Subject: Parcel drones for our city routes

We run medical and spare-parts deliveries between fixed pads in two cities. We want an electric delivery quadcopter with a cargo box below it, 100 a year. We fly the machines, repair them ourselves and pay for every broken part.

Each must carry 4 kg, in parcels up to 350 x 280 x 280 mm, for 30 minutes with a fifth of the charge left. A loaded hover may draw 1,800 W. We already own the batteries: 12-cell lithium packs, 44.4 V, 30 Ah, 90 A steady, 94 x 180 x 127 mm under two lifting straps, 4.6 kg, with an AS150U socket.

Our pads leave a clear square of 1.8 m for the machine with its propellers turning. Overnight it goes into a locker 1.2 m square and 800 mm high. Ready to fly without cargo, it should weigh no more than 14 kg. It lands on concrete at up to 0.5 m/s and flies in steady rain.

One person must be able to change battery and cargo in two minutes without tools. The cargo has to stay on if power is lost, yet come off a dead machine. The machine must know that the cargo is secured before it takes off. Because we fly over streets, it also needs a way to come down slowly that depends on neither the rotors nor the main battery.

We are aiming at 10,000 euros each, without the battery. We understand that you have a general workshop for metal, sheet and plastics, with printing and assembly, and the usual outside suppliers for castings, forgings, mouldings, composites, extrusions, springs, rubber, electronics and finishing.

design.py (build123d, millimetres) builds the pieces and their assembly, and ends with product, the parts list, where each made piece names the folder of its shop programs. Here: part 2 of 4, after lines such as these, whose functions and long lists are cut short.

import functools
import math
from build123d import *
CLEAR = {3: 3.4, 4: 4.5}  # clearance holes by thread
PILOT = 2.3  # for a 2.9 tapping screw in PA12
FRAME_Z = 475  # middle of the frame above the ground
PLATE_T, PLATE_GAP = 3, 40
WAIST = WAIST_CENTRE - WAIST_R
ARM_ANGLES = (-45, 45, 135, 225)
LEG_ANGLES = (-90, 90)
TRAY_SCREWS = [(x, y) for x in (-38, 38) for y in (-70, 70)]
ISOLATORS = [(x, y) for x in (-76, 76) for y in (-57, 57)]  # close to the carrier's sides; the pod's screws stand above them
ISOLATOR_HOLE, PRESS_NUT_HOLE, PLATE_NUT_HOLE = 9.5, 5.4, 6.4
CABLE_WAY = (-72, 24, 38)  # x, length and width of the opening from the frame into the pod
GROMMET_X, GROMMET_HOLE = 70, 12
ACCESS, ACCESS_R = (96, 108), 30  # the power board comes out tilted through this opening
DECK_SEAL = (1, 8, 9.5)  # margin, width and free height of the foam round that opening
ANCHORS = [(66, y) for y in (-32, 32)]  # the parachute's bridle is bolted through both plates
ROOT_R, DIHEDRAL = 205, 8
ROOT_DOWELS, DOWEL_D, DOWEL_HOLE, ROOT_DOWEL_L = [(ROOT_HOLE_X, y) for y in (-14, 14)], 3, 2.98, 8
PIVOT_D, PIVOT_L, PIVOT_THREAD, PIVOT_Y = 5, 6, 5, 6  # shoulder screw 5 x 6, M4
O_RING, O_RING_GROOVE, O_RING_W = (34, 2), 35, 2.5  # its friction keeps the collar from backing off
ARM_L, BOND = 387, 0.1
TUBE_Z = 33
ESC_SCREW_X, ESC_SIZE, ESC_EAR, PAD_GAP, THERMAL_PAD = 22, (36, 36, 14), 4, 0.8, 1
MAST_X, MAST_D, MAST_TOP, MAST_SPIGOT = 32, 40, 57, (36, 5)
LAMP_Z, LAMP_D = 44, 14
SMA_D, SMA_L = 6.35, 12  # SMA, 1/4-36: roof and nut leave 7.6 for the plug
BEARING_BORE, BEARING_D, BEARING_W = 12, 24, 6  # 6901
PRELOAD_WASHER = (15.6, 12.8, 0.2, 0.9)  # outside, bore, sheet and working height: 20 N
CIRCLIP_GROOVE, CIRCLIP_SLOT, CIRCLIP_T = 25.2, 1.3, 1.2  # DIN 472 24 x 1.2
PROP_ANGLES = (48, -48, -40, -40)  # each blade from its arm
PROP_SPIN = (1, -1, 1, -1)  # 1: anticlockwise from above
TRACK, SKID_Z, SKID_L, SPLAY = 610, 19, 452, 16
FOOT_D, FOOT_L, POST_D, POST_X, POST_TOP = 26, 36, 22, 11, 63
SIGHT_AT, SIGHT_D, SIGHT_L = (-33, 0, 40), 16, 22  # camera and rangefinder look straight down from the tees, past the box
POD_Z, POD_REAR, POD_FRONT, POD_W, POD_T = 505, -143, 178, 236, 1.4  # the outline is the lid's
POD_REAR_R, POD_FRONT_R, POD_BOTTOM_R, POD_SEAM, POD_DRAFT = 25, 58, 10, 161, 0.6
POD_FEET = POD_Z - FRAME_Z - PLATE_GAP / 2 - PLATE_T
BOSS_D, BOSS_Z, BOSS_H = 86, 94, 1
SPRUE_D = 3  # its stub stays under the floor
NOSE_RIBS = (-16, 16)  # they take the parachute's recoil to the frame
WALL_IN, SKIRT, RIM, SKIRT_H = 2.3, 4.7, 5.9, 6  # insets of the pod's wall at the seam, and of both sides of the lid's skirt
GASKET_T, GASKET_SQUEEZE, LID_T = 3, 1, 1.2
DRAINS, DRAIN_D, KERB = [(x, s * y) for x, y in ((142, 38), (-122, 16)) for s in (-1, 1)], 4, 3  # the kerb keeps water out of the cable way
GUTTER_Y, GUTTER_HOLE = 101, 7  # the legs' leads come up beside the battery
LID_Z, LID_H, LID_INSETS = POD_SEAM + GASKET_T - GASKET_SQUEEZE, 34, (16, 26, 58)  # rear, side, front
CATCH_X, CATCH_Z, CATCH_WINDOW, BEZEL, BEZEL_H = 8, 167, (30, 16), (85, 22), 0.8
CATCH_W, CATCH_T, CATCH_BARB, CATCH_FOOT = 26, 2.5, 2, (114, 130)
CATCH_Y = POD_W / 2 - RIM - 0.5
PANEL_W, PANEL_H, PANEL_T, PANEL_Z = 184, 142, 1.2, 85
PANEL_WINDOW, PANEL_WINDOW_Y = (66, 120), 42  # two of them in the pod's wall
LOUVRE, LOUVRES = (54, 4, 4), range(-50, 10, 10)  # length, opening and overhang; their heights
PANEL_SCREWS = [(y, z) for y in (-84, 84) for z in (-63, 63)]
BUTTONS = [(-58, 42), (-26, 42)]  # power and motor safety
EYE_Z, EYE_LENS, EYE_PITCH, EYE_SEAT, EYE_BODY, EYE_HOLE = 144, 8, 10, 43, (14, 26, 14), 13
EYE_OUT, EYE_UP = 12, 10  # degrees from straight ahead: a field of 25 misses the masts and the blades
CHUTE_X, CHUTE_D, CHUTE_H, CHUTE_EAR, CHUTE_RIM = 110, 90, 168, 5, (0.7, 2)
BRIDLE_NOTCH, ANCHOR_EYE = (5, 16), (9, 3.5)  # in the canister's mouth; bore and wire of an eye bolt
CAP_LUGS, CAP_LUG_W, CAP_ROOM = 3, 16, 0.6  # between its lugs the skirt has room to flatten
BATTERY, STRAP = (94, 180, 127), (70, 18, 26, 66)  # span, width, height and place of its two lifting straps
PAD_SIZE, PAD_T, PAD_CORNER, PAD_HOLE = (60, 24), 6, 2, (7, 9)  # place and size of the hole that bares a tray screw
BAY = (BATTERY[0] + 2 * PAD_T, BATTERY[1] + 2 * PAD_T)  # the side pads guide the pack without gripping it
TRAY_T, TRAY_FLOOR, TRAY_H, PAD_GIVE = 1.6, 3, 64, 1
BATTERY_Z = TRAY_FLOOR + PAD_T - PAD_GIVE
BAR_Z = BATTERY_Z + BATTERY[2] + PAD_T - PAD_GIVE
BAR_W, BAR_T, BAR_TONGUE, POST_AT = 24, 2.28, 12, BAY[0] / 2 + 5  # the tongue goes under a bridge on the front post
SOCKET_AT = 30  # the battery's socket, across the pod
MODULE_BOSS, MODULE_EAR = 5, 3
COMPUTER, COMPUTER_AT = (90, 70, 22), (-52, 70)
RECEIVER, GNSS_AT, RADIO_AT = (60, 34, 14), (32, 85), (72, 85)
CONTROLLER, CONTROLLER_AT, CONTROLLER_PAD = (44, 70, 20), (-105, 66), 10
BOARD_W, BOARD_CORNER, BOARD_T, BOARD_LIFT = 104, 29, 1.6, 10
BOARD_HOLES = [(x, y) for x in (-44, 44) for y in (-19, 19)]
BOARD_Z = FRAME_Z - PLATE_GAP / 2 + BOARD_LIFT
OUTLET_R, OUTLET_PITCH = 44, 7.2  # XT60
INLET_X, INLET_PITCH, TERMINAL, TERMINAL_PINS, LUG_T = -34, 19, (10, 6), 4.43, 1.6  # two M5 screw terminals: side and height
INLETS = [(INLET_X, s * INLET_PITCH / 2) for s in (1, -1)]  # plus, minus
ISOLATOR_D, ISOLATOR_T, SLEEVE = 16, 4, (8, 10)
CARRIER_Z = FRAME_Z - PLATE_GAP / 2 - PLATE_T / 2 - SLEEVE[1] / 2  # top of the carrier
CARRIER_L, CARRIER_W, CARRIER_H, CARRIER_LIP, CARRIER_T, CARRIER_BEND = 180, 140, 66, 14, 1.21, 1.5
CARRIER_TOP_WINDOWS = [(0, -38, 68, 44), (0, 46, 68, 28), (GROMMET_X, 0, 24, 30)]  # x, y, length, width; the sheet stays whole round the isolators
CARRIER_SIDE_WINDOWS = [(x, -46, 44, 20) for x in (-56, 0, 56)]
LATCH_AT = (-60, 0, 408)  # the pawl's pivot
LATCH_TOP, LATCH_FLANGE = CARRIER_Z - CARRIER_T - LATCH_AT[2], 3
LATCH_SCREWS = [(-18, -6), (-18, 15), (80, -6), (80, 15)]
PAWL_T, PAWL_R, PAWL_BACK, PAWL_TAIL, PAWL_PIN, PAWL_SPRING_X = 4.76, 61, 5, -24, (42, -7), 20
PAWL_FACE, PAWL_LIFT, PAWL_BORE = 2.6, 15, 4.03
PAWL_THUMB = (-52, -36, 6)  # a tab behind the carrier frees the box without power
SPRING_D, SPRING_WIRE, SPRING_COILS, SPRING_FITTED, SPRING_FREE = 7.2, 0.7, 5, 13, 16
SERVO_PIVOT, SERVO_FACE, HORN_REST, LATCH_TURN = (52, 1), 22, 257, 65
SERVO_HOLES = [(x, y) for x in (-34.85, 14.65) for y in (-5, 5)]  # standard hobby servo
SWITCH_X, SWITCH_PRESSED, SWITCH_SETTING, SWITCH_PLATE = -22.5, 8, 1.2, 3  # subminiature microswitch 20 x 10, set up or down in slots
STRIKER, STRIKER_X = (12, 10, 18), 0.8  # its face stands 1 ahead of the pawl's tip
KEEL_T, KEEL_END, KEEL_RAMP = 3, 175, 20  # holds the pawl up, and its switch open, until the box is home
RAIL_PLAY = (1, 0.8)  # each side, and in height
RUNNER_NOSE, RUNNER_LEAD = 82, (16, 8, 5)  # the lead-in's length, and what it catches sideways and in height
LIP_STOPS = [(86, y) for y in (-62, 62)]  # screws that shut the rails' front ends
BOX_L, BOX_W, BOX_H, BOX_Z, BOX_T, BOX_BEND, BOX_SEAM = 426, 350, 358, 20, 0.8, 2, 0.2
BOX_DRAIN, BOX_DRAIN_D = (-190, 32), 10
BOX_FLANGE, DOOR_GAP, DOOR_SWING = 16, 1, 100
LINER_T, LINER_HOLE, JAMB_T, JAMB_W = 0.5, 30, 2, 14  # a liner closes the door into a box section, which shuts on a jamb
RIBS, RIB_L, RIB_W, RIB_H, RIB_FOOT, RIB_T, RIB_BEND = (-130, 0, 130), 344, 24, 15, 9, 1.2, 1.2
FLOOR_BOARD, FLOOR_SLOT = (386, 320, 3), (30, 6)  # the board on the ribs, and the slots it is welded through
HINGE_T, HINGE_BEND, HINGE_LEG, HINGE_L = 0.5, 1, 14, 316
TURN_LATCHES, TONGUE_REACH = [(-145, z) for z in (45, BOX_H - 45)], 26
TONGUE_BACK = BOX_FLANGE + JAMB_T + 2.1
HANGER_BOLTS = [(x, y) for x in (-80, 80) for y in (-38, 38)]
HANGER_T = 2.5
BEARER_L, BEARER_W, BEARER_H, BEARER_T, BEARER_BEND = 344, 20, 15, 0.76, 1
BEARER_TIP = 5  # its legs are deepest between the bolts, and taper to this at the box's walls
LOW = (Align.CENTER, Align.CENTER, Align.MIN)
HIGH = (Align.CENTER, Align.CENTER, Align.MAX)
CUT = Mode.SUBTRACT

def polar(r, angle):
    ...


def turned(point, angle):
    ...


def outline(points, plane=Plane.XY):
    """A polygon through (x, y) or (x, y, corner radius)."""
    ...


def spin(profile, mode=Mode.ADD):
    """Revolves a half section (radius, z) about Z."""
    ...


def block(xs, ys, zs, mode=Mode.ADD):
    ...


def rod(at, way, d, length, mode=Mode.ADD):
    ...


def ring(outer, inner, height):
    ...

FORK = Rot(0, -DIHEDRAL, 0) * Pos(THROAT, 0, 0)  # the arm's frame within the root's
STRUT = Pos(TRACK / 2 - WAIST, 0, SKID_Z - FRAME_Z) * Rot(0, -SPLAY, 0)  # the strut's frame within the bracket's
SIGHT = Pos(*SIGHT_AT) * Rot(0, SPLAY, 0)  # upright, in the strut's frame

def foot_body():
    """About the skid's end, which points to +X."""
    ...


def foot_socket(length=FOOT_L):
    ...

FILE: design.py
def foot_hollow():
    with BuildPart() as core:
        with Locations((POST_X, 0, -FOOT_D)):
            Cone(8.6, 7.2, FOOT_D + POST_TOP - 3, align=LOW)
    return core.part


def make_foot():
    with BuildPart() as foot:
        add(foot_body())
        add([foot_socket(), foot_hollow()], mode=CUT)
    return foot.part


# ================================================================ pod

def pod_plan(rear=0, side=None, front=None, z=0):
    """The pod's outline at z, drawn in by these amounts."""
    side, front = rear if side is None else side, rear if front is None else front
    x0, x1, y = POD_REAR + rear, POD_FRONT - front, POD_W / 2 - side
    r0, r1 = max(POD_REAR_R - rear, 5), POD_FRONT_R - side
    return outline([(x0, -y, r0), (x1, -y, r1), (x1, y, r1), (x0, y, r0)], Plane.XY.offset(z))


def pod_band(outer, inner, z0, z1):
    with BuildPart() as band:
        extrude(pod_plan(outer, z=z0), z1 - z0)
        extrude(pod_plan(inner, z=z0), z1 - z0, mode=CUT)
    return band.part


def wall_inset(z):
    return WALL_IN + (POD_SEAM - z) * math.tan(math.radians(POD_DRAFT))


@functools.cache
def pod_skin(t):
    with BuildPart() as skin:
        extrude(pod_plan(WALL_IN + t, z=POD_SEAM), t - POD_SEAM, taper=POD_DRAFT)
        fillet(skin.edges().group_by(Axis.Z)[0], POD_BOTTOM_R - t)
    return skin.part


EYES = [Pos(POD_FRONT - POD_FRONT_R, s * (POD_W / 2 - POD_FRONT_R), EYE_Z) * Pos(*polar(EYE_SEAT, s * 45)) * Rot(0, 0, s * EYE_OUT) * Rot(0, -EYE_UP, 0) for s in (-1, 1)]
LENSES = [(0, s * EYE_PITCH / 2, 0) for s in (-1, 1)]
SIDE_BOSSES = [Rot(0, 0, a) * Pos(POD_W / 2 - wall_inset(BOSS_Z), 0, BOSS_Z) * Rot(0, 90 + POD_DRAFT, 0) for a in (-90, 90)]
REAR_WALL = Pos(POD_REAR + wall_inset(PANEL_Z), 0, PANEL_Z) * Rot(0, -POD_DRAFT, 0) * Plane((0, 0, 0), x_dir=(0, -1, 0), z_dir=(-1, 0, 0)).location
POD_SCREW_HOLES = ((TRAY_SCREWS, CLEAR[3]), (ISOLATORS + ANCHORS, CLEAR[4]))


def cable_way(grow, z):
    with BuildSketch(Plane.XY.offset(z)) as shape:
        with Locations((CABLE_WAY[0], 0)):
            RectangleRounded(CABLE_WAY[1] + 2 * grow, CABLE_WAY[2] + 2 * grow, 8 + grow)
    return shape.sketch


@functools.cache
def pod_outside():
    with BuildPart() as rib:
        with BuildSketch():
            with Locations((CHUTE_X, 0)):
                Rectangle(CHUTE_D + 10, 1.2)
        extrude(amount=-POD_FEET, taper=1)
        extrude(outline([(WAIST, -POD_FEET), (CHUTE_X + CHUTE_D / 2, 0), (POD_FRONT, 0), (POD_FRONT, -POD_FEET)], Plane.XZ), 2, both=True, mode=CUT)
    with BuildPart() as pod:
        add(pod_skin(0))
        extrude(pod_plan(0.3, z=POD_SEAM), -POD_T)  # the gasket's flange
        with Locations(*SIDE_BOSSES):
            with Locations((0, 0, -0.2)):
                Cone(BOSS_D / 2, BOSS_D / 2 - 2, BOSS_H + 0.2, align=LOW)
        for places, d in POD_SCREW_HOLES:
            with Locations(*places):
                Cone(d / 2 + 2.2, d / 2 + 2.4, POD_FEET, align=HIGH)
        with Locations(*[(0, y) for y in NOSE_RIBS]):
            add(rib.part)
        extrude(cable_way(POD_T + 0.2, 0), -POD_FEET, taper=1.5)  # a collar that reaches down to the frame
        Cone(SPRUE_D / 2, SPRUE_D / 2 + 0.3, POD_FEET, align=HIGH)
    return pod.part


def moulded_pod():
    with BuildPart() as pod:
        add(pod_outside())
        add(pod_skin(POD_T), mode=CUT)
        extrude(cable_way(POD_T + 0.3, POD_T), KERB, taper=1.5)
        extrude(cable_way(0.35, POD_T + KERB), -KERB - POD_T - POD_FEET, taper=1.5, mode=CUT)
        for places, d in (*POD_SCREW_HOLES, (DRAINS, DRAIN_D), ([(0, -GUTTER_Y), (0, GUTTER_Y)], GUTTER_HOLE)):
            with Locations(*places):
                Cylinder(d / 2, 2 * POD_FEET, mode=CUT)
        with BuildSketch(Plane.YZ.offset(POD_REAR)):
            with Locations((-PANEL_WINDOW_Y, PANEL_Z), (PANEL_WINDOW_Y, PANEL_Z)):
                RectangleRounded(*PANEL_WINDOW, 10)
            with Locations(*[(y, PANEL_Z + z) for y, z in PANEL_SCREWS]):
                Circle(CLEAR[3] / 2)
        extrude(amount=7, mode=CUT)
    return pod.part


def make_pod():
    with BuildPart() as pod:
        add(moulded_pod())
        with Locations(*EYES):
            for spot in LENSES:
                rod(spot, (1, 0, 0), EYE_HOLE, 35, CUT)
    return pod.part


def sensor_holder(side):
    """Bonded into a corner of the nose, it turns an obstacle sensor to look ahead."""
    deep, wide, high = EYE_BODY
    with BuildPart() as holder:
        block((-6, 35), (-wide / 2 - 1.4, wide / 2 + 1.4), (-high / 2 - 1.4, high / 2 + 1.4))
        add(pod_skin(POD_T).moved(EYES[side].inverse()), mode=Mode.INTERSECT)
        block((-deep, 0), (-wide / 2 - 0.2, wide / 2 + 0.2), (-high / 2 - 0.2, high / 2 + 0.2), CUT)
        for _, y, _ in LENSES:
            rod((0, y, 0), (1, 0, 0), EYE_LENS + 0.3, 2, CUT)
            rod((1.2, y, 0), (1, 0, 0), EYE_HOLE, 35, CUT)
    return holder.part


def make_right_sensor_holder():
    return sensor_holder(0)


def make_left_sensor_holder():
    return sensor_holder(1)


def make_deck_seal():
    """Squeezed between the pod's floor and the upper plate, it keeps rain off the power board."""
    margin, width, height = DECK_SEAL
    with BuildPart() as seal:
        with BuildSketch():
            for grow, mode in ((margin + width, Mode.ADD), (margin, CUT)):
                RectangleRounded(ACCESS[0] + 2 * grow, ACCESS[1] + 2 * grow, ACCESS_R + grow, mode=mode)
        extrude(amount=height)
    return seal.part


def make_gasket():
    """Sheds rain at the seam and loads the catches. The pod is not sealed: it is vented at the rear and drained through its floor."""
    return pod_band(0.4, WALL_IN + POD_T, 0, GASKET_T)


@functools.cache
def lid_skin(t):
    rows = [(1 - math.cos(math.radians(a)), math.sin(math.radians(a)) / math.sin(math.radians(80))) for a in range(0, 81, 10)]
    with BuildPart() as skin:
        loft([pod_plan(*[t + (a - t) * f for a in LID_INSETS], z=(LID_H - t) * g) for f, g in rows])
    return skin.part


CAP_BORE = CHUTE_D + 2 * (CHUTE_RIM[0] + CAP_ROOM)
CAP_D = CAP_BORE + 2 * LID_T


def make_lid():
    low, edge = CATCH_Z - LID_Z, POD_W / 2
    with BuildPart() as bezels:
        with BuildSketch(Plane.XZ):
            with Locations((CATCH_X, low + CATCH_WINDOW[1] / 2)):
                RectangleRounded(*BEZEL, 5)
        extrude(amount=POD_W, both=True)
        add(lid_skin(-BEZEL_H), mode=Mode.INTERSECT)
    with BuildPart() as skirt:
        extrude(pod_plan(SKIRT), SKIRT_H / 2, dir=(0, 0, -1))
        extrude(skirt.faces().sort_by(Axis.Z)[0], SKIRT_H / 2, taper=8)  # lead-in
        extrude(pod_plan(RIM), SKIRT_H, dir=(0, 0, -1), mode=CUT)
    with BuildPart() as lid:
        add([lid_skin(0), bezels.part])
        add(lid_skin(LID_T), mode=CUT)
        add([pod_band(0.6, RIM, 0, 1.6), skirt.part])
        for s in (-1, 1):
            block((CATCH_X - CATCH_WINDOW[0] / 2 - 4, CATCH_X + CATCH_WINDOW[0] / 2 + 4), (s * (edge - RIM), s * (edge - 0.8)), (1, low))  # the sill
        with BuildSketch(Plane.XZ):
            with Locations((CATCH_X, low + CATCH_WINDOW[1] / 2)):
                RectangleRounded(*CATCH_WINDOW, 1.5)
        extrude(amount=POD_W, both=True, mode=CUT)
        rod((CHUTE_X, 0, 3), (0, 0, 1), CAP_D + 2.4, LID_H, CUT)
    return lid.part


def make_parachute_cap():
    """Three lugs hold it, each a ledge and a bead with a 45 degree back. When the parachute fires, the thin skirt springs out at them and lets go at about 20 N."""
    top, r, bore = POD_T + CHUTE_H - LID_Z, CHUTE_D / 2, CAP_BORE / 2
    low, seat, bead = top - 5, r + CHUTE_RIM[0] + 0.1, top - CHUTE_RIM[1]
    with BuildPart() as room:
        rod((0, 0, low), (0, 0, 1), CAP_BORE, 2 * LID_H)
        add(lid_skin(LID_T).moved(Pos(-CHUTE_X, 0, 0)), mode=Mode.INTERSECT)
    with BuildPart() as lugs:
        spin([(bore + 0.5, low), (bore, low), (r + 0.1, bead - 1), (r + 0.1, bead - CHUTE_RIM[0]), (seat, bead), (seat, top), (r - 1, top), (r - 1, top + 1.5),
              (bore, top + 4), (bore + 0.5, top + 4)])
        with BuildSketch():
            with PolarLocations(r, CAP_LUGS, 60):
                Rectangle(10, CAP_LUG_W)
        extrude(amount=LID_H, mode=Mode.INTERSECT)
    with BuildPart() as cap:
        rod((0, 0, low), (0, 0, 1), CAP_D, LID_H)
        add(lid_skin(0).moved(Pos(-CHUTE_X, 0, 0)), mode=Mode.INTERSECT)
        add(room.part, mode=CUT)
        add(lugs.part)
    return cap.part


def make_lid_catch():
    """Its foot is bonded to the pod's wall; a finger presses it in through the lid's window."""
    barb, top = POD_W / 2 - RIM + CATCH_BARB - CATCH_Y, CATCH_Z + CATCH_WINDOW[1] - 3
    foot = [(POD_W / 2 - wall_inset(z) - POD_T - CATCH_Y, z) for z in CATCH_FOOT]
    with BuildPart() as catch:
        extrude(outline([(-CATCH_T, CATCH_FOOT[0]), *foot, (0, CATCH_FOOT[1] + 2), (0, CATCH_Z + 0.1), (barb, CATCH_Z + 0.1), (barb, CATCH_Z + 6), (-0.5, top), (-CATCH_T, top)],
                        Plane.YZ), CATCH_W / 2, both=True)
    return catch.part


def make_rear_panel():
    """Its inner face lies on z = 0; x runs across the pod. The louvres open downward."""
    length, gap, out = LOUVRE
    hood = lambda t: outline([(-gap / 2 - 2, PANEL_T), (-gap / 2 - 2, PANEL_T + out - t), (gap / 2 + 2 - 2 * t, PANEL_T)], Plane.YZ)
    louvres = [(s * PANEL_WINDOW_Y, y) for s in (-1, 1) for y in LOUVRES]
    with BuildPart() as louvre:
        extrude(hood(0), length / 2 + 1, both=True)
        extrude(hood(1), length / 2, both=True, mode=CUT)
    with BuildPart() as panel:
        with BuildSketch():
            RectangleRounded(PANEL_W, PANEL_H, 9)
            with Locations(*louvres):
                Rectangle(length, gap, mode=CUT)
            with Locations(*PANEL_SCREWS):
                Circle(CLEAR[3] / 2, mode=CUT)
            with Locations(*[(-y, z) for y, z in BUTTONS]):
                Circle(16.2 / 2, mode=CUT)  # 16 mm push button
        extrude(amount=PANEL_T)
        with BuildSketch():
            RectangleRounded(PANEL_W, PANEL_H, 9)
            RectangleRounded(PANEL_W - 2 * PANEL_T, PANEL_H - 2 * PANEL_T, 9 - PANEL_T, mode=CUT)
            Rectangle(PANEL_T, PANEL_H)
        extrude(amount=PANEL_T + out - 1)  # rim and rib
        with Locations(*louvres):
            add(louvre.part)
    return panel.part


def module_screws():
    return [(y, z + s * (size[0] / 2 + 5)) for size, (y, z) in ((COMPUTER, COMPUTER_AT), (RECEIVER, GNSS_AT), (RECEIVER, RADIO_AT)) for s in (-1, 1)]


def make_battery_tray():
    x, y = BAY[0] / 2, BAY[1] / 2
    tall = TRAY_FLOOR + BATTERY[2] - 1
    with BuildPart() as tray:
        with BuildSketch():
            RectangleRounded(2 * (x + TRAY_T), 2 * (y + TRAY_T), 5)
        extrude(amount=TRAY_H)
        block((-x - TRAY_T, -x), (-y + 4, y - 4), (TRAY_H, tall))  # the avionics' wall
        with Locations((-POST_AT, 0), (POST_AT, 0)):
            Cylinder(5, BAR_Z, align=LOW)
        block((x, POST_AT + 4), (-BAR_TONGUE / 2 - 4, BAR_TONGUE / 2 + 4), (BAR_Z - 5, BAR_Z + BAR_T + 4))  # the bridge
        block((x, POST_AT + 6), (-BAR_TONGUE / 2 - 0.3, BAR_TONGUE / 2 + 0.3), (BAR_Z - 0.5, BAR_Z + BAR_T), CUT)
        block((-POST_AT - 6, -POST_AT + 0.5), (-6, 6), (0, KERB + 1), CUT)  # room for the pod's kerb
        extrude(outline([(-26, TRAY_H), (26, TRAY_H), (4, BAR_Z), (-4, BAR_Z)], Plane.YZ.offset(x)), TRAY_T, dir=(1, 0, 0))
        for across, up in module_screws():
            rod((-x, across, up), (-1, 0, 0), 7, TRAY_T + MODULE_BOSS)
        with BuildSketch(Plane.XY.offset(TRAY_FLOOR)):
            RectangleRounded(*BAY, 5 - TRAY_T)
        extrude(amount=BAR_Z, mode=CUT)
        with BuildSketch():
            with Locations((0, -45), (0, 45)):
                RectangleRounded(56, 78, 10)
            RectangleRounded(84, 64, 10)
        extrude(amount=TRAY_FLOOR, mode=CUT)
        with BuildSketch(Plane.YZ):
            with GridLocations(104, 0, 2, 1):
                with Locations((0, 21)):
                    RectangleRounded(56, 22, 8)
        extrude(amount=x + TRAY_T, mode=CUT)
        with BuildSketch(Plane.XZ):
            with Locations((0, 21)):
                RectangleRounded(72, 22, 8)
        extrude(amount=y + TRAY_T, both=True, mode=CUT)
        with BuildSketch(Plane.YZ):
            with Locations((COMPUTER_AT[0], 85), (-COMPUTER_AT[0], 85)):
                RectangleRounded(60, 44, 8)
        extrude(amount=-x - TRAY_T, mode=CUT)
        with Locations(*[(a, b, TRAY_FLOOR) for a, b in TRAY_SCREWS]):
            CounterSinkHole(CLEAR[3] / 2, 6.9 / 2, TRAY_FLOOR, 90)
        rod((-POST_AT, 0, BAR_Z), (0, 0, -1), 5, 12, CUT)  # M4 heat-set insert
        for across, up in module_screws():
            rod((-x + 1, across, up), (-1, 0, 0), PILOT, 10, CUT)
    return tray.part


def bar_outline():
    side = [(-POST_AT - 7, BAR_W / 2, 7), (BAY[0] / 2 - 10, BAR_W / 2, 5), (BAY[0] / 2 - 2, BAR_TONGUE / 2, 3), (POST_AT + 4, BAR_TONGUE / 2, 3)]
    with BuildSketch() as shape:
        add(outline([(x, -y, r) for x, y, r in side] + side[::-1]))
        with Locations((-POST_AT, 0)):
            Circle(CLEAR[4] / 2, mode=CUT)
    return shape.sketch


def make_battery_bar():
    with BuildPart() as bar:
        extrude(bar_outline(), BAR_T)
    return bar.part


def pad(size):
    with BuildPart() as part:
        with BuildSketch():
            RectangleRounded(*size, PAD_CORNER)
        extrude(amount=PAD_T)
    return part.part


def make_battery_pad():
    with BuildPart() as part:
        add(pad(PAD_SIZE))
        rod((PAD_HOLE[0], 0, 0), (0, 0, 1), PAD_HOLE[1], PAD_T, CUT)
    return part.part


def make_controller_pad():
    return pad((CONTROLLER_PAD, CONTROLLER_PAD))


def board_outline():
    a, b = BOARD_W / 2, BOARD_W / 2 - BOARD_CORNER
    return [(a, -b), (a, b), (b, a), (-b, a), (-a, b), (-a, -b), (-b, -a), (b, -a)]


def make_power_board():
    with BuildPart() as board:
        extrude(outline(board_outline()), BOARD_T)
        with Locations(*BOARD_HOLES):
            Cylinder(3.2 / 2, BOARD_T, align=LOW, mode=CUT)
        with Locations(*INLETS):
            with GridLocations(TERMINAL_PINS, TERMINAL_PINS, 3, 3):
                Cylinder(1.85 / 2, BOARD_T, align=LOW, mode=CUT)
        with Locations(*[turned((OUTLET_R, s * OUTLET_PITCH / 2), a) for a in ARM_ANGLES for s in (-1, 1)]):
            Cylinder(2.7 / 2, BOARD_T, align=LOW, mode=CUT)  # XT60 pins
    return board.part


# ================================================================ cargo carrier and latch

def make_spring():
    return ring(SPRING_D, SPRING_D - 2 * SPRING_WIRE, SPRING_FITTED)


def make_isolator():
    return ring(ISOLATOR_D, SLEEVE[0], ISOLATOR_T)


def channel_section(width, height, lip, t, bend, plane):
    """Bent sheet, open downward, with its back on y = 0 and its lips turned in."""
    def side(w, top, bottom, r):
        return [(w, top, r), (w, bottom, r) if lip else (w, -height), *([(width / 2 - lip, bottom)] if lip else [])]
    outer, inner = side(width / 2, 0, -height, bend + t), side(width / 2 - t, -t, t - height, bend)
    flip = lambda points: [(-p[0], *p[1:]) for p in points]
    return outline(outer + inner[::-1] + flip(inner) + flip(outer)[::-1], plane)


def carrier_top_holes():
    with BuildSketch() as shape:
        for x, y, length, width in CARRIER_TOP_WINDOWS:
            with Locations((x, y)):
                RectangleRounded(length, width, 8)
        with Locations(*ISOLATORS):
            Circle(PRESS_NUT_HOLE / 2)
        with Locations(*[(LATCH_AT[0] + x, y) for x, y in LATCH_SCREWS]):
            Circle(3.2 / 2)
        with Locations(*ANCHORS):
            Circle(8)  # clears the anchors' washers
    return shape.sketch


def make_carrier():
    with BuildPart() as carrier:
        extrude(channel_section(CARRIER_W, CARRIER_H, CARRIER_LIP, CARRIER_T, CARRIER_BEND, Plane.YZ), CARRIER_L / 2, both=True)
        extrude(carrier_top_holes(), -CARRIER_T, mode=CUT)
        with BuildSketch(Plane.XZ):
            for x, z, length, height in CARRIER_SIDE_WINDOWS:
                with Locations((x, z)):
                    RectangleRounded(length, height, 8)
        extrude(amount=CARRIER_W, both=True, mode=CUT)
        for x, y in LIP_STOPS:
            rod((x, y, -CARRIER_H), (0, 0, 1), 3.2, CARRIER_T, CUT)
    return carrier.part


SERVO = Plane((SERVO_PIVOT[0], SERVO_FACE, SERVO_PIVOT[1]), x_dir=(-1, 0, 0), z_dir=(0, -1, 0)).location
SWITCH = Plane((SWITCH_X, 3.2, PAWL_BACK + SWITCH_PRESSED), x_dir=(-1, 0, 0), z_dir=(0, -1, 0)).location
SWITCH_HOLES = [(-4.75, 0), (4.75, 0)]


def make_latch_bracket():
    """About the pawl's pivot."""
    back, seat = SERVO_FACE + 3, PAWL_BACK + SPRING_FITTED
    with BuildPart() as bracket:
        extrude(outline([(-33, LATCH_TOP), (-33, LATCH_TOP - 6), (-11, 22, 4), (-11, -7, 4), (28, -7), (33, -13), (92, -13, 3), (92, LATCH_TOP)], Plane.XZ.offset(-back)), 3, dir=(0, -1, 0))
        block((-24, 86), (-11, back), (LATCH_TOP - LATCH_FLANGE, LATCH_TOP))
        block((-33, -24), (3.2, back), (LATCH_TOP - LATCH_FLANGE, LATCH_TOP))
        with Locations(*[(x, y, LATCH_TOP) for x, y in LATCH_SCREWS]):
            Cylinder(3.75, 9, align=HIGH)
        rod((0, back, 0), (0, -1, 0), 11, back - PAWL_FACE)
        block((-1.5, 1.5), (PAWL_FACE + 1, back), (0, LATCH_TOP))
        gusset = [(-4, 0), (4, 0), (26, LATCH_TOP - 8), (84, LATCH_TOP - 4), (84, LATCH_TOP), (-22, LATCH_TOP), (-22, LATCH_TOP - 6)]
        extrude(outline(gusset, Plane.XZ.offset(-PAWL_FACE - 1)), 3, dir=(0, 1, 0))
        block((-10, -6), (-PAWL_T / 2, back), (PAWL_BACK, PAWL_BACK + 5))  # the stop for the pawl's tail
        block((-7, 0), (PAWL_FACE + 1, back), (PAWL_BACK, PAWL_BACK + 5))
        rod((PAWL_SPRING_X, 0, seat), (0, 0, 1), 9, LATCH_TOP - seat)
        rod((PAWL_SPRING_X, 0, seat), (0, 0, -1), 5.4, 3)
        with Locations(SWITCH):
            block((-9, 9), (PAWL_BACK + SWITCH_PRESSED - LATCH_TOP, 4.5), (-SWITCH_PLATE, 0))
        with BuildSketch(Plane(SWITCH)):
            with Locations(*SWITCH_HOLES):
                SlotCenterToCenter(2 * SWITCH_SETTING, 2.3, rotation=90)
        extrude(amount=-SWITCH_PLATE, mode=CUT)
        with Locations(SERVO):
            for x, y in SERVO_HOLES:
                rod((x, y, 0), (0, 0, -1), 7, 8)
                rod((x, y, 0), (0, 0, -1), PILOT, 9, CUT)
            block((-30.55, 10.35), (-10.25, 10.25), (-9, 1), CUT)
        rod((0, PAWL_FACE, 0), (0, 1, 0), 4, 9, CUT)  # M3 heat-set insert
        with Locations(*[(x, y, LATCH_TOP) for x, y in LATCH_SCREWS]):
            Cylinder(PILOT / 2, 10, align=HIGH, mode=CUT)
    return bracket.part


def pawl_outline():
    """The tip is an arc about the pivot, so the box's weight can't lift it."""
    x, (end, step, rise) = PAWL_SPRING_X, PAWL_THUMB
    with BuildSketch() as shape:
        with BuildLine():
            Polyline(polar(PAWL_R, -8), (x + 8, PAWL_BACK), (x + 1.5, PAWL_BACK), (x + 1.5, PAWL_BACK + 3), (x - 1.5, PAWL_BACK + 3), (x - 1.5, PAWL_BACK),
                     (step, PAWL_BACK), (step - rise, PAWL_BACK + rise), (end, PAWL_BACK + rise), (end, PAWL_BACK), (PAWL_TAIL, -1.5), (0, -6.5), polar(PAWL_R, -18))
            CenterArc((0, 0), PAWL_R, -18, 10)
        make_face()
    return shape.sketch


def make_pawl():
    with BuildPart() as pawl:
        extrude(pawl_outline(), PAWL_T)
        Cylinder(PAWL_BORE / 2, PAWL_T, align=LOW, mode=CUT)
        with Locations(PAWL_PIN):
            Cylinder(DOWEL_HOLE / 2, PAWL_T, align=LOW, mode=CUT)
    return pawl.part


# ================================================================ cargo box

RAIL_Z = CARRIER_Z - CARRIER_H - BOX_Z - BOX_H  # the lips' underside above the box


def make_hanger():
    """Two grooved runners that slide on the carrier's lips; between them the striker, with its keel."""
    web, tip = CARRIER_W / 2 - CARRIER_LIP - RAIL_PLAY[0], CARRIER_W / 2 - CARRIER_T - CARRIER_BEND - RAIL_PLAY[0]
    low, high, rear, nose, (lead, side, rise) = RAIL_Z - RAIL_PLAY[1], RAIL_Z + CARRIER_T, -CARRIER_L / 2, RUNNER_NOSE, RUNNER_LEAD
    top, bend, front = high + 3.5, nose - lead, -HANGER_BOLTS[0][0]

    def prism(plan, elevation):
        """What a plan on the +Y side and an elevation have in common, and its mirror image."""
        half = extrude(outline(plan), 2 * top, both=True, mode=Mode.PRIVATE) & extrude(outline(elevation, Plane.XZ), CARRIER_W, both=True, mode=Mode.PRIVATE)
        return [half, half.mirror(Plane.XZ)]

    runners = prism([(rear - 6, web - 3), (bend, web - 3), (nose, web - 3 - side), (nose, tip - side), (bend, tip), (rear - 6, tip)],
                    [(rear - 6, 0), (nose, 0), (nose, top + rise - 1), (bend, top), (rear - 6, top)])
    grooves = prism([(rear, web), (bend, web), (nose, web - side), (nose, tip + 1), (rear, tip + 1)],  # shut at the rear, as the end stop
                    [(rear, low), (bend, low), (nose, 0.8), (nose, high + rise), (bend, high), (rear, high)])
    with BuildPart() as hanger:
        add(runners)
        for x, half in ((-front, web - 1), (STRIKER_X + STRIKER[0] / 2, web - 1), (front, web - side - 1)):
            block((x - 8, x + 8), (-half, half), (0, HANGER_T))
            block((x - 8, x - 5), (-web + 1, web - 1), (0, 8))
        add(grooves, mode=CUT)
        block((STRIKER_X, STRIKER_X + STRIKER[0]), (-STRIKER[1] / 2 + 0.5, STRIKER[1] / 2 - 0.5), (0, STRIKER[2]))
        with BuildSketch(Plane.XZ):
            Polygon((STRIKER_X, 0), (KEEL_END, 0), (KEEL_END, 6), (KEEL_END - KEEL_RAMP, STRIKER[2]), (STRIKER_X, STRIKER[2]), align=None)
            with Locations(*[(front + x, STRIKER[2] / 2) for x in (-52, -24, 26, 56)]):
                SlotOverall(24, 10, mode=CUT)
        extrude(amount=KEEL_T / 2, both=True)
        extrude(outline([(front, -8), (KEEL_END, -KEEL_T), (KEEL_END, KEEL_T), (front, 8)]), 1.5, dir=(0, 0, 1))
        with Locations(*HANGER_BOLTS):
            Cylinder(CLEAR[4] / 2, 10, mode=CUT)
    return hanger.part


def box_top_holes():
    with BuildSketch() as shape:
        with Locations(*HANGER_BOLTS):
            Circle(CLEAR[4] / 2)
    return shape.sketch


def make_box_shell():
    with BuildPart() as shell:
        with BuildSketch(Plane.YZ):
            with Locations((0, BOX_H / 2)):
                RectangleRounded(BOX_W, BOX_H, BOX_BEND + BOX_T)
                RectangleRounded(BOX_W - 2 * BOX_T, BOX_H - 2 * BOX_T, BOX_BEND, mode=CUT)
            with Locations((0, BOX_H)):
                Rectangle(BOX_SEAM, 4 * BOX_T, mode=CUT)  # welded seam
        extrude(amount=BOX_L / 2, both=True)
        extrude(box_top_holes().moved(Pos(0, 0, BOX_H)), -BOX_T, mode=CUT)
        rod((*BOX_DRAIN, 0), (0, 0, 1), BOX_DRAIN_D, BOX_T, CUT)
    return shell.part


END_SIZE = (BOX_W - 2 * BOX_T - 0.1, BOX_H - 2 * BOX_T - 0.1)
DOOR_SIZE = (BOX_W - 2 * BOX_T - 2 * DOOR_GAP, BOX_H - 2 * BOX_T - 2 * DOOR_GAP)
LINER_SIZE = (DOOR_SIZE[0] - BOX_T - HINGE_LEG - 1, DOOR_SIZE[1] - 2 * BOX_T)
LINER_X = DOOR_SIZE[0] / 2 - BOX_T - LINER_SIZE[0] / 2
END_FLANGES, DOOR_FLANGES = dict.fromkeys((0, 90, 180, 270), BOX_FLANGE), dict.fromkeys((0, 90, 270), BOX_FLANGE)
LINER_FLANGES = {**dict.fromkeys(DOOR_FLANGES, BOX_FLANGE - BOX_T - BOX_BEND), 180: BOX_FLANGE - BOX_T}  # three lap inside the door's, one stands on its skin
DOOR_HOLES, DOOR_HOLE_D = [(-y, z - BOX_H / 2) for y, z in TURN_LATCHES], 16.2
LINER_HOLES = [(x - LINER_X, y) for x, y in DOOR_HOLES]


def folded_panel(size, t, flanges, holes=(), hole_d=0):
    """Its outer face lies on z = 0; flanges gives the height of each by its side's angle from +X."""
    r = BOX_BEND + t
    reach = {a: size[a % 180 > 0] / 2 - r * (a in flanges) for a in (0, 90, 180, 270)}
    with BuildPart() as panel:
        block((-reach[180], reach[0]), (-reach[270], reach[90]), (0, t))
        for a, height in flanges.items():
            x = reach[a]
            flange = outline([(x - 1, 0), (x + r, 0, r), (x + r, height), (x + BOX_BEND, height), (x + BOX_BEND, t, BOX_BEND), (x - 1, t)], Plane.XZ.offset(reach[(a + 270) % 360]))
            add(extrude(flange, reach[(a + 270) % 360] + reach[(a + 90) % 360], dir=(0, 1, 0), mode=Mode.PRIVATE).rotate(Axis.Z, a))
        for x, y in holes:
            rod((x, y, 0), (0, 0, 1), hole_d, t, CUT)
    return panel.part


def make_box_end():
    return folded_panel(END_SIZE, BOX_T, END_FLANGES)


def make_box_door():
    return folded_panel(DOOR_SIZE, BOX_T, DOOR_FLANGES, DOOR_HOLES, DOOR_HOLE_D)


def make_door_liner():
    return folded_panel(LINER_SIZE, LINER_T, LINER_FLANGES, LINER_HOLES, LINER_HOLE)


def make_door_jamb():
    """A frame welded into the shell's mouth: the door's stop, the latches' keeper, and a sill as high as the floor's ribs."""
    with BuildPart() as jamb:
        with BuildSketch():
            RectangleRounded(*END_SIZE, BOX_BEND)
            RectangleRounded(END_SIZE[0] - 2 * JAMB_W, END_SIZE[1] - 2 * JAMB_W, 8, mode=CUT)
        extrude(amount=JAMB_T)
    return jamb.part


def make_door_hinge():
    """A living hinge, welded into the corner between wall and door."""
    t = HINGE_T
    with BuildPart() as hinge:
        extrude(outline([(0, 0, HINGE_BEND + t), (-HINGE_LEG, 0), (-HINGE_LEG, -t), (-t, -t, HINGE_BEND), (-t, -HINGE_LEG), (0, -HINGE_LEG)]), HINGE_L / 2, both=True)
    return hinge.part

def make_floor_rib():
    """A hat section across the box; welded to the floor, it closes into a beam that the floor board lies on."""
    x = RIB_W / 2
    upper = [(x + RIB_FOOT, RIB_T), (x, RIB_T, RIB_BEND), (x, RIB_H, RIB_BEND + RIB_T)]
    under = [(x + RIB_FOOT, 0), (x - RIB_T, 0, RIB_BEND + RIB_T), (x - RIB_T, RIB_H - RIB_T, RIB_BEND)]
    flip = lambda points: [(-p[0], *p[1:]) for p in points[::-1]]
    with BuildPart() as rib:
        extrude(outline(upper + flip(upper) + flip(under)[::-1] + under[::-1], Plane.XZ), RIB_L / 2, both=True)
    return rib.part


def make_floor_board():
    """Welded to the ribs through its slots, it carries a small, dense parcel from rib to rib."""
    length, width, t = FLOOR_BOARD
    with BuildPart() as board:
        with BuildSketch():
            RectangleRounded(length, width, 5)
            with Locations(*[(x, y) for x in RIBS for y in (-110, 0, 110)]):
                SlotOverall(*FLOOR_SLOT, rotation=90, mode=CUT)
        extrude(amount=t)
    return board.part


def make_bearer():
    with BuildPart() as bearer:
        extrude(channel_section(BEARER_W, BEARER_H, 0, BEARER_T, BEARER_BEND, Plane.XZ), BEARER_L / 2, both=True)
        for _, y in HANGER_BOLTS[:2]:
            end = math.copysign(BEARER_L / 2, y)
            extrude(outline([(y, -BEARER_H), (end, -BEARER_H), (end, -BEARER_TIP)], Plane.YZ), BEARER_W, both=True, mode=CUT)
        with Locations(*[(0, y) for _, y in HANGER_BOLTS[:2]]):
            Cylinder(CLEAR[4] / 2, 4, mode=CUT)
    return bearer.part


# ================================================================ bought parts

def screw(d, length, head, key=0):
    """head: its half section above the work; key: the hexagon socket, or 0 for a cross recess."""
    top = head[-1][1]
    with BuildPart() as part:
        spin([(0, -length), (0.38 * d, -length), (d / 2, 0.12 * d - length), *head, (0, top)])
        with BuildSketch(Plane.XY.offset(top)):
            if key:
                RegularPolygon(key / 2, 6, major_radius=False)
            else:
                Rectangle(0.9 * d, 0.2 * d)
                Rectangle(0.2 * d, 0.9 * d)
        extrude(amount=-0.35 * d, mode=CUT)
    return part.part


def make_button_screw(d, length):
    r, k = 0.95 * d, 0.55 * d
    return screw(d, length, [(d / 2, 0), (r, 0), (r, 0.15 * k), (0.9 * r, 0.4 * k), (0.42 * r, k)], {3: 2, 4: 2.5, 5: 3}[d])


def make_cap_screw(d, length):
    r = {2: 3.8, 3: 5.5, 4: 7}[d] / 2
    return screw(d, length, [(d / 2, 0), (r, 0), (r, 0.9 * d), (0.9 * r, d)], {2: 1.5, 3: 2.5, 4: 3}[d])


def make_countersunk_screw(d, length):
    return screw(d, length, [(d / 2, -0.62 * d), (1.12 * d, 0)], {3: 2, 4: 2.5}[d])


def make_tapping_screw(d, length):
    return screw(d, length, [(d / 2, 0), (0.95 * d, 0), (0.95 * d, 0.48 * d), (0.62 * d, 0.83 * d)])


def make_thumb_screw():
    with BuildPart() as part:
        spin([(0, -10), (2, -10), (2, 0), (7.6, 0), (8, 0.4), (8, 3.1), (7.6, 3.5), (0, 3.5)])
    return part.part


def make_shoulder_screw():
    return screw(3, 7, [(1.5, 0), (1.99, 0), (1.99, 6), (3.5, 6), (3.5, 9)], 2)


def make_pivot_screw():
    r = (PIVOT_D - 0.02) / 2
    return screw(4, PIVOT_THREAD, [(2, 0), (r, 0), (r, PIVOT_L), (4.5, PIVOT_L), (4.5, PIVOT_L + 2.2), (4.2, PIVOT_L + 2.5)], 2.5)


ANCHOR_SHANK, ANCHOR_Z = 20, 2 + ANCHOR_EYE[0] / 2 + ANCHOR_EYE[1] / 2


def make_eye_bolt():
    bore, wire = ANCHOR_EYE
    with BuildPart() as part:
        spin([(0, -ANCHOR_SHANK), (1.5, -ANCHOR_SHANK), (2, 0.5 - ANCHOR_SHANK), (2, 0), (5, 0), (5, 1.2), (3.5, 2.5), (0, 2.5)])
        with Locations((0, 0, ANCHOR_Z)):
            Torus((bore + wire) / 2, wire / 2, rotation=(90, 0, 0))
    return part.part


def make_o_ring():
    with BuildPart() as part:
        Torus(sum(O_RING) / 2, O_RING[1] / 2)
    return part.part


def make_preload_washer():
    outer, inner, t, height = PRELOAD_WASHER
    wave = lambda d: Edge.make_spline([(*polar(d / 2, a), (height - t) / 2 * (1 + polar(1, 3 * a)[0])) for a in range(0, 360, 10)], periodic=True)
    with BuildPart() as part:
        extrude(Face.make_surface_from_curves(wave(inner), wave(outer)), t, dir=(0, 0, 1))
    return part.part


def nut(d, flats, height, collar=0):
    with BuildPart() as part:
        with BuildSketch():
            RegularPolygon(flats / 2, 6, major_radius=False)
        extrude(amount=height)
        if collar:
            Cylinder(0.45 * flats, height + collar, align=LOW)
        Cylinder(d / 2, height + collar, align=LOW, mode=CUT)
    return part.part


def make_lock_nut(d):
    return nut(d, *{2: (4, 1.6, 0.6), 3: (5.5, 2.4, 1.6), 4: (7, 3.2, 1.8)}[d])


def make_press_nut():
    with BuildPart() as part:
        spin([(2, -0.9), (2.7, -0.9), (2.7, 0), (3.95, 0), (3.95, 2), (2, 2)])
    return part.part


def make_plate_nut():
    shank = PLATE_NUT_HOLE / 2 + 0.04  # knurled
    with BuildPart() as part:
        spin([(2, -1.5), (shank, -1.5), (shank, 0), (4.4, 0), (4.4, 2), (2, 2)])
    return part.part


def make_insert(d, length):
    with BuildPart() as part:
        spin([(d / 2, 0), (d / 2 + 0.5, 0), (d / 2 + 0.5, -length), (d / 2, -length)])
    return part.part


def make_dowel(length):
    with BuildPart() as part:
        spin([(0, 0), (1.2, 0), (DOWEL_D / 2, 0.3), (DOWEL_D / 2, length - 0.3), (1.2, length), (0, length)])
    return part.part


def make_circlip():
    r = CIRCLIP_GROOVE / 2
    with BuildPart() as part:
        with BuildSketch():
            Circle(r)
            with Locations((0, -0.5)):
                Circle(r - 2.1, mode=CUT)
            with Locations((-4.4, -9.6), (4.4, -9.6)):
                Circle(1.9)
                Circle(1, mode=CUT)
            Rectangle(5.2, 2 * r, align=(Align.CENTER, Align.MAX), mode=CUT)
        extrude(amount=CIRCLIP_T)
    return part.part


def make_cable_bush(hole, length):
    r = hole / 2 - 0.04
    with BuildPart() as part:
        spin([(r - 0.8, 0.8, 0.4), (r + 0.8, 0.8), (r + 0.8, 0), (r, 0), (r, 0.2 - length), (r - 0.2, -length), (r - 0.8, -length, 0.4)])
    return part.part


def make_bearing_inner():
    return ring(15.8, BEARING_BORE, BEARING_W)


def make_bearing_outer():
    return ring(BEARING_D, 16.3, BEARING_W)


def make_grommet():
    r = GROMMET_HOLE / 2
    with BuildPart() as part:
        spin([(4, 2, 0.4), (r + 2, 2, 0.8), (r + 2, 0, 0.8), (r, 0), (r, -PLATE_T), (r + 1, -PLATE_T), (r - 0.5, -PLATE_T - 2), (4, -PLATE_T - 2, 0.4)])
    return part.part


def make_speed_controller():
    length, width, height = ESC_SIZE
    with BuildPart() as esc:
        block((-length / 2, length / 2), (-width / 2, width / 2), (PAD_GAP, height))
        fillet(esc.edges().filter_by(Axis.Z), 2)
        with Locations(*[(0, y, height) for y in (-14, -10.5, 10.5, 14)]):
            Box(length, 1.8, 8, mode=CUT)  # fins
        for s in (-1, 1):
            block((s * (length / 2 - 1), s * (ESC_SCREW_X + 4)), (-6, 6), (0, ESC_EAR))
            rod((s * ESC_SCREW_X, 0, 0), (0, 0, 1), CLEAR[3], ESC_EAR, CUT)
    return esc.part


def make_thermal_pad():
    with BuildPart() as part:
        Box(ESC_SIZE[0] - 4, ESC_SIZE[1] - 2, THERMAL_PAD, align=LOW)
    return part.part


def antenna(d, height):
    with BuildPart() as part:
        spin([(0, -SMA_L), (SMA_D / 2, -SMA_L), (SMA_D / 2, 0), (7, 0), (7, 4), (d / 2, 6), (d / 2, height, 2), (0, height)])
    return part.part


def make_gnss_antenna():
    return antenna(28, 48)


def make_radio_antenna():
    return antenna(12, 104)


def make_lamp():
    with BuildPart() as part:
        spin([(0, -8), (LAMP_D / 2 - 1, -8), (LAMP_D / 2 - 1, 0), (LAMP_D / 2, 0), (LAMP_D / 2, 3.5, 3), (0, 3.5)])
    return part.part


def make_battery():
    (x, y, z), (span, width, height, at) = BATTERY, STRAP
    strap = lambda t: outline([(t - span / 2, z - 1), (span / 2 - t, z - 1), (span / 2 - 4 - t, z + height - t, 12 - t), (t + 4 - span / 2, z + height - t, 12 - t)], Plane.XZ)
    with BuildPart() as pack:
        for s in (-1, 1):
            for t, mode in ((0, Mode.ADD), (1.5, CUT)):
                extrude(strap(t).moved(Pos(0, s * at, 0)), width / 2, both=True, mode=mode)
        with BuildPart():
            Box(x, y, z, align=LOW)
            fillet(edges(), 3)
        block((-30, -8), (SOCKET_AT - 17, SOCKET_AT + 17), (z, z + AS150[1] + 4))
        with Locations(PACK_SOCKET):
            add(plug_room(*AS150), mode=CUT)  # AS150U, the half with sheathed contacts
    return pack.part


def plug(length, width, height, nose=0):
    """A keyed plug body along +X, about its pins' middle; its nose goes into the socket at -X."""
    with BuildPart() as part:
        extrude(outline([(-width / 2, -height / 2), (width / 2, -height / 2), (width / 2, height / 2 - 2), (width / 2 - 2, height / 2), (-width / 2, height / 2)],
                        Plane.YZ.offset(-nose)), length + nose, dir=(1, 0, 0))
    return part.part


def plug_room(width, height, nose):
    """A little tight, so that it grips the plug."""
    return plug(1, width - 0.04, height - 0.04, nose)


def socket(length, width, height, nose):
    with BuildPart() as part:
        block((-length, 0), (-width / 2 - 0.6, width / 2 + 0.6), (-height / 2 - 0.6, height / 2 + 0.6))
        add(plug_room(width, height, nose), mode=CUT)
    return part.part


XT60, AS150, AS150_PITCH = (14.4, 7, 7), (30, 14, 12), 15  # a plug's width, height and nose
PACK_SOCKET = Pos(-30, SOCKET_AT, BATTERY[2] + AS150[1] / 2 + 2) * Rot(0, 0, 180)


def make_arm_plug():
    return plug(12, *XT60)


def make_arm_socket():
    return socket(13, *XT60)


def make_main_plug():
    return plug(22, *AS150)


def make_main_terminal():
    with BuildPart() as part:
        Box(TERMINAL[0], TERMINAL[0], TERMINAL[1], align=LOW)
        Cylinder(5 / 2, TERMINAL[1], align=LOW, mode=CUT)  # M5
    return part.part


LUG_BARREL = (6.8, 11, 20)  # diameter, start and end


def make_main_lug():
    d, start, end = LUG_BARREL
    with BuildPart() as part:
        Cylinder(5, LUG_T, align=LOW)
        extrude(outline([(0, -5), (start + 1, -d / 2), (start + 1, d / 2), (0, 5)]), LUG_T, dir=(0, 0, 1))
        rod((start, 0, d / 2), (1, 0, 0), d, end - start)
        Cylinder(5.3 / 2, LUG_T, align=LOW, mode=CUT)
    return part.part


def make_parachute():
    with BuildPart() as canister:
        Cylinder(CHUTE_D / 2, CHUTE_H, align=LOW)
        rod((0, 0, CHUTE_H), (0, 0, -1), CHUTE_D + 2 * CHUTE_RIM[0], CHUTE_RIM[1])
        chamfer(canister.edges().group_by(Axis.Z)[-1], 0.5)
        for x, y in ANCHORS:
            with Locations(Rot(0, 0, math.degrees(math.atan2(y, x - CHUTE_X)))):
                block((CHUTE_D / 2 - 6, CHUTE_D), (-BRIDLE_NOTCH[0] / 2, BRIDLE_NOTCH[0] / 2), (CHUTE_H - BRIDLE_NOTCH[1], CHUTE_H), CUT)
        ears = [(x - CHUTE_X, y) for x, y in ISOLATORS if x > 0]
        for x, y in ears:
            with BuildSketch():
                with Locations((x / 2, y / 2)):
                    SlotCenterToCenter(math.hypot(x, y), 16, rotation=math.degrees(math.atan2(y, x)))
            extrude(amount=CHUTE_EAR)
        with Locations(*ears):
            Cylinder(CLEAR[4] / 2, CHUTE_EAR, align=LOW, mode=CUT)
    return canister.part


def cased_module(size, fins):
    length, width, height = size
    with BuildPart() as case:
        Box(length, width, height, align=LOW)
        fillet(case.edges().filter_by(Axis.Z), 2)
        Box(length + 18, 10, MODULE_EAR, align=LOW)
        with Locations((-length / 2 - 5, 0), (length / 2 + 5, 0)):
            Cylinder(3.2 / 2, MODULE_EAR, align=LOW, mode=CUT)
        if fins:
            with Locations((0, 0, height)):
                with GridLocations(0, 6, 1, fins):
                    Box(length, 3.5, 10, mode=CUT)
    return case.part


def make_computer():
    return cased_module(COMPUTER, 10)


def make_receiver():
    return cased_module(RECEIVER, 0)


def make_flight_controller():
    with BuildPart() as case:
        Box(*CONTROLLER, align=LOW)
        fillet(case.edges().filter_by(Axis.Z), 4)
        chamfer(case.edges().group_by(Axis.Z)[-1], 1.5)
    return case.part


def make_obstacle_sensor():
    with BuildPart() as sensor:
        Box(*EYE_BODY, align=(Align.MAX, Align.CENTER, Align.CENTER))
        for spot in LENSES:
            rod(spot, (1, 0, 0), EYE_LENS, 3.6)
    return sensor.part


def make_sight():
    with BuildPart() as sensor:
        spin([(0, 1), (5, 1), (5.5, 0), (SIGHT_D / 2, 0), (SIGHT_D / 2, SIGHT_L), (0, SIGHT_L)])
    return sensor.part


def make_push_button():
    with BuildPart() as button:
        spin([(0, -26), (7, -26), (7, -15), (8, -15), (8, 0), (9, 0), (9, 1.2), (8.2, 2), (6, 2), (6, 2.3), (0, 2.3)])
        with Locations((-4, 0, -26), (4, 0, -26)):
            Box(0.5, 2.8, 7, align=HIGH)
    return button.part


def make_servo_case():
    with BuildPart() as case:
        block((-30.3, 10.1), (-10, 10), (-26.7, 10))
        fillet(case.edges().filter_by(Axis.Z), 1)
        block((-37.35, 17.15), (-10, 10), (0, 2.5))
        with Locations(*SERVO_HOLES):
            Cylinder(4.4 / 2, 2.5, align=LOW, mode=CUT)
        rod((0, 0, 10), (0, 0, 1), 13, 1.6)
        rod((0, 0, 11.6), (0, 0, -1), 6, 6, CUT)
    return case.part


def make_servo_horn():
    with BuildPart() as horn:
        spin([(0, 5.6), (2.95, 5.6), (2.95, 12.1), (4.15, 12.1), (4.15, 16.6), (2.7, 16.6), (2.7, 18), (0, 18)])
        extrude(outline([(0, -3), (19, -2, 1.9), (19, 2, 1.9), (0, 3)], Plane.XY.offset(14.6)), 2)
    return horn.part


def make_switch_case():
    with BuildPart() as case:
        block((-9.9, 9.9), (-2.9, 7.3), (0, 6.4))
        with Locations(*SWITCH_HOLES):
            Cylinder(2.35 / 2, 6.4, align=LOW, mode=CUT)
        rod((-2.5, 7.3, 3.2), (0, -1, 0), 2.1, 3.3, CUT)
        for x in (-8, 0.8, 8):
            block((x - 0.25, x + 0.25), (-9.3, -2.9), (1.6, 4.8))
    return case.part


def make_switch_plunger():
    with BuildPart() as plunger:
        rod((-2.5, SWITCH_PRESSED, 3.2), (0, -1, 0), 2, 3.9)
    return plunger.part


def make_turn_latch_body():
    with BuildPart() as body:
        spin([(4.05, 2), (10, 2), (11, 0), (8, 0), (8, 2 - TONGUE_BACK), (4.05, 2 - TONGUE_BACK)])
    return body.part


def make_turn_latch_wing():
    with BuildPart() as wing:
        spin([(0, -TONGUE_BACK - 1), (3, -TONGUE_BACK - 1), (3, 2 - TONGUE_BACK), (4, 2 - TONGUE_BACK), (4, 2), (8, 2), (8, 4), (0, 4)])
        extrude(outline([(-13, 4), (13, 4), (13, 12, 4), (-13, 12, 4)], Plane.YZ), 1.5, both=True)
    return wing.part


def make_turn_latch_tongue():
    with BuildPart() as tongue:
        extrude(outline([(-5, -6, 4), (5, -6, 4), (5, TONGUE_REACH, 4), (-5, TONGUE_REACH, 4)], Plane.XY.offset(-TONGUE_BACK - 1)), 3)
        Cylinder(3, 4 * TONGUE_BACK, mode=CUT)
    return tongue.part


# ================================================================ where the pieces stand

def facing(at, way, x=None):
    """A place whose +Z points this way."""
    return Plane(at, x_dir=x, z_dir=way).location


OVER = Rot(180, 0, 0)
LOWER_Z, UPPER_Z = FRAME_Z - PLATE_GAP / 2 - PLATE_T, FRAME_Z + PLATE_GAP / 2
ROOTS = [Rot(0, 0, a) * Pos(ROOT_R, 0, FRAME_Z) for a in ARM_ANGLES]
ARMS = [root * FORK for root in ROOTS]
PIVOTS = [arm * Pos(0, PIVOT_Y, 0) for arm in ARMS]
MOTORS = [arm * Pos(ARM_L, 0, -TUBE_Z) for arm in ARMS]
ROTORS = [motor * Rot(0, 0, a) for motor, a in zip(MOTORS, PROP_ANGLES)]
MASTS = [motor * Pos(MAST_X, 0, MAST_TOP) for motor in MOTORS]
BRACKETS = [Rot(0, 0, a) * Pos(WAIST, 0, FRAME_Z) for a in LEG_ANGLES]
STRUTS = [bracket * STRUT for bracket in BRACKETS]
FEET = [Pos(s * SKID_L / 2, y, SKID_Z) * Rot(0, 0, 90 - 90 * s) for y in (-TRACK / 2, TRACK / 2) for s in (-1, 1)]
POD = Pos(0, 0, POD_Z)
TRAY = POD * Pos(0, 0, POD_T)
PANEL = POD * REAR_WALL
SIGHTS = [strut * SIGHT for strut in STRUTS]
AVIONICS_X = -BAY[0] / 2 - TRAY_T - MODULE_BOSS
MODULES = [TRAY * facing((AVIONICS_X, *at), (-1, 0, 0), (0, 0, 1)) for at in (COMPUTER_AT, GNSS_AT, RADIO_AT)]
BOARD_TOP = BOARD_Z + BOARD_T
OUTLETS = [Rot(0, 0, a) * Pos(OUTLET_R + 15.5, 0, BOARD_TOP + XT60[1] / 2 + 0.6) for a in ARM_ANGLES]
LUGS = [Pos(x, y, BOARD_TOP + TERMINAL[1]) * Rot(0, 0, 180) for x, y in INLETS]
BATTERY_PLUG = TRAY * Pos(0, 0, BATTERY_Z) * PACK_SOCKET
BAY_PADS = [*[facing((-s * BAY[0] / 2, y, 50), (s, 0, 0), (0, 1, 0)) for s in (-1, 1) for y in (-50, 50)],
            *[facing((0, -s * BAY[1] / 2, 50), (0, s, 0), (1, 0, 0)) for s in (-1, 1)],
            *[Pos(x, y, TRAY_FLOOR) * Rot(0, 0, math.copysign(90, y)) * Pos(-PAD_HOLE[0], 0, 0) for x, y in TRAY_SCREWS], Pos(0, 0, BAR_Z - PAD_T)]
LATCH = Pos(*LATCH_AT)
PAWL = LATCH * facing((0, PAWL_T / 2, 0), (0, -1, 0), (1, 0, 0))
BOX = Pos(0, 0, BOX_Z)
DOOR = BOX * facing((BOX_L / 2, 0, BOX_H / 2), (-1, 0, 0), (0, -1, 0))
DOOR_LATCHES = [BOX * facing((BOX_L / 2, *at), (1, 0, 0), (0, 0, 1)) for at in TURN_LATCHES]


# ================================================================ parts list, cables and order of assembly

ARM_NUMBERS = (1, 2, 3, 4)
UP, DOWN, FORE, AFT, LEFT, RIGHT = (0, 0, 1), (0, 0, -1), (1, 0, 0), (-1, 0, 0), (0, 1, 0), (0, -1, 0)
BLACK, WHITE, BOX_COLOUR, ANODISED = "#1b1c1f plastic", "#eeeeea plastic", "#dcdacb plastic", "#1b1c1f anodised aluminium"
RED_WIRE, BLACK_WIRE, GREY_WIRE = "red plastic", "black rubber", "grey plastic"
CABLE_BEND, SLACK_WAVE = 3.3, 7  # radius in diameters; swing of the leads in the arm
ARM_CABLES = {"plus": (1.9, 3.4), "minus": (-1.9, 3.4), "signal": (-1.5, -3.1), "coax": (1.5, -3.1)}  # y, z in the arm


def point(place, x=0, y=0, z=0):
    return [round(v, 2) for v in (place * Pos(x, y, z)).position]


def heading(place, way):
    return [round(v, 5) for v in (place * Pos(*way)).position - place.position]


def copies(name, first, last=None):
    return [f"{name}-{i}" for i in range(first, (last or first) + 1)]


def share(name, k, each=1):
    """The copies that belong to the k-th arm or leg."""
    return copies(name, (k - 1) * each + 1, k * each)


def made(name, material, finish, **more):
    return {name: {"folder": name.lower().replace(" ", "_"), "material": material, "finish": finish, **more}}


def bought(name, finish, material, grams, **more):
    return {"bought": name, "finish": finish, "material": material, "grams": grams, **more}


def thread(male, d, pitch, start, end):
    return [{"male": male, "d": d, "pitch": pitch, "from": [0, 0, start], "to": [0, 0, end]}]


def put(names, way=None, travel=25, place=Pos()):
    return {"put": [names] if isinstance(names, str) else names, **({"from": heading(place, way), "travel": travel} if way else {})}


def aside(name, steps, way, travel, place=Pos()):
    """A group that is built on the bench and then put in as one."""
    return [{"group": name, "steps": steps}, put("@" + name, way, travel, place)]


def cable(d, finish, corners):
    """Runs through (body, point) corners, each rounded."""
    spots = [Vector(p) for _, p in corners]
    ways = [(b - a).normalized() for a, b in zip(spots, spots[1:])]
    through = []
    for (body, _), spot, before, after in zip(corners, spots, [ways[0], *ways], [*ways, ways[-1]]):
        run = CABLE_BEND * d * math.tan(math.radians(before.get_angle(after)) / 2)
        ends = [(spot - before * run, before), (spot + after * run, after)] if run > 0.5 else [(spot, after)]
        through += [[body, [round(v, 2) for v in at], [round(v, 4) for v in way]] for at, way in ends]
    return {"d": d, "finish": finish, "through": through}


def on(body, place, *spots):
    return [(body, point(place, *spot)) for spot in spots]


def mast_parts(k):
    kind, n = ("Radio", k) if k <= 2 else ("GNSS", k - 2)
    return f"{kind} antenna-{n}", f"{kind} cover-{n}"


def propeller_of(k):
    return f"{'Left' if PROP_SPIN[k - 1] > 0 else 'Right'} propeller-{(k + 1) // 2}"


def arm_bodies(k):
    def of(*names):
        return [c for n in names for c in (share(n, k) if isinstance(n, str) else share(n[0], k, n[1]))]
    return {
        f"arm {k}": [*of("Knuckle", ("Pivot screw", 2), "Collar ring", "Collar stop", "Knuckle cable bush", "Arm tube", ("Key pin", 2), "Motor mount", ("Clamp screw", 2), "Thermal pad",
                         "Speed controller", ("Controller screw", 2), "Cowl", ("Cowl screw", 3), "Lamp", "Antenna nut", "Motor base", ("Motor screw", 4), "Stator core",
                         "Stator winding", ("Bearing outer ring", 2), "Outer spacer", "Circlip"), *mast_parts(k)],
        f"rotor {k}": [*of("Motor shaft", "Bell", "Flux ring", "Magnet ring", ("Bearing inner ring", 2), "Inner spacer", "Preload washer", "Retainer", "Retainer screw",
                           "Prop plate", ("Prop screw", 4)), propeller_of(k)],
        f"collar {k}": of("Collar")}


def arm_joins(k):
    pairs = [("Arm tube", "Knuckle", "glue"), ("Arm tube", "Motor mount", "clamp"), ("Collar stop", "Arm tube", "glue"), ("Lamp", "Cowl", "glue"),
             ("Stator core", "Motor base", "glue"), ("Circlip", "Motor base", "snap"), ("Motor shaft", "Bell", "press"), ("Flux ring", "Bell", "press"),
             ("Magnet ring", "Flux ring", "glue"), ("Thermal pad", "Motor mount", "glue"), ("Arm plug", "Arm socket", "press"),
             ("Root cable bush", "Arm root", "glue"), ("Knuckle cable bush", "Knuckle", "glue")]
    doubles = [("Key pin", ("Knuckle", "Motor mount")), ("Root dowel", ("Arm root",) * 2), ("Bearing outer ring", ("Motor base",) * 2)]
    return [*[[f"{a}-{k}", f"{b}-{k}", how] for a, b, how in pairs], *[[c, f"{b}-{k}", "press"] for a, seats in doubles for c, b in zip(share(a, k, 2), seats)],
            [mast_parts(k)[1], f"Cowl-{k}", "glue"], [f"Arm socket-{k}", "Power board-1", "solder"]]
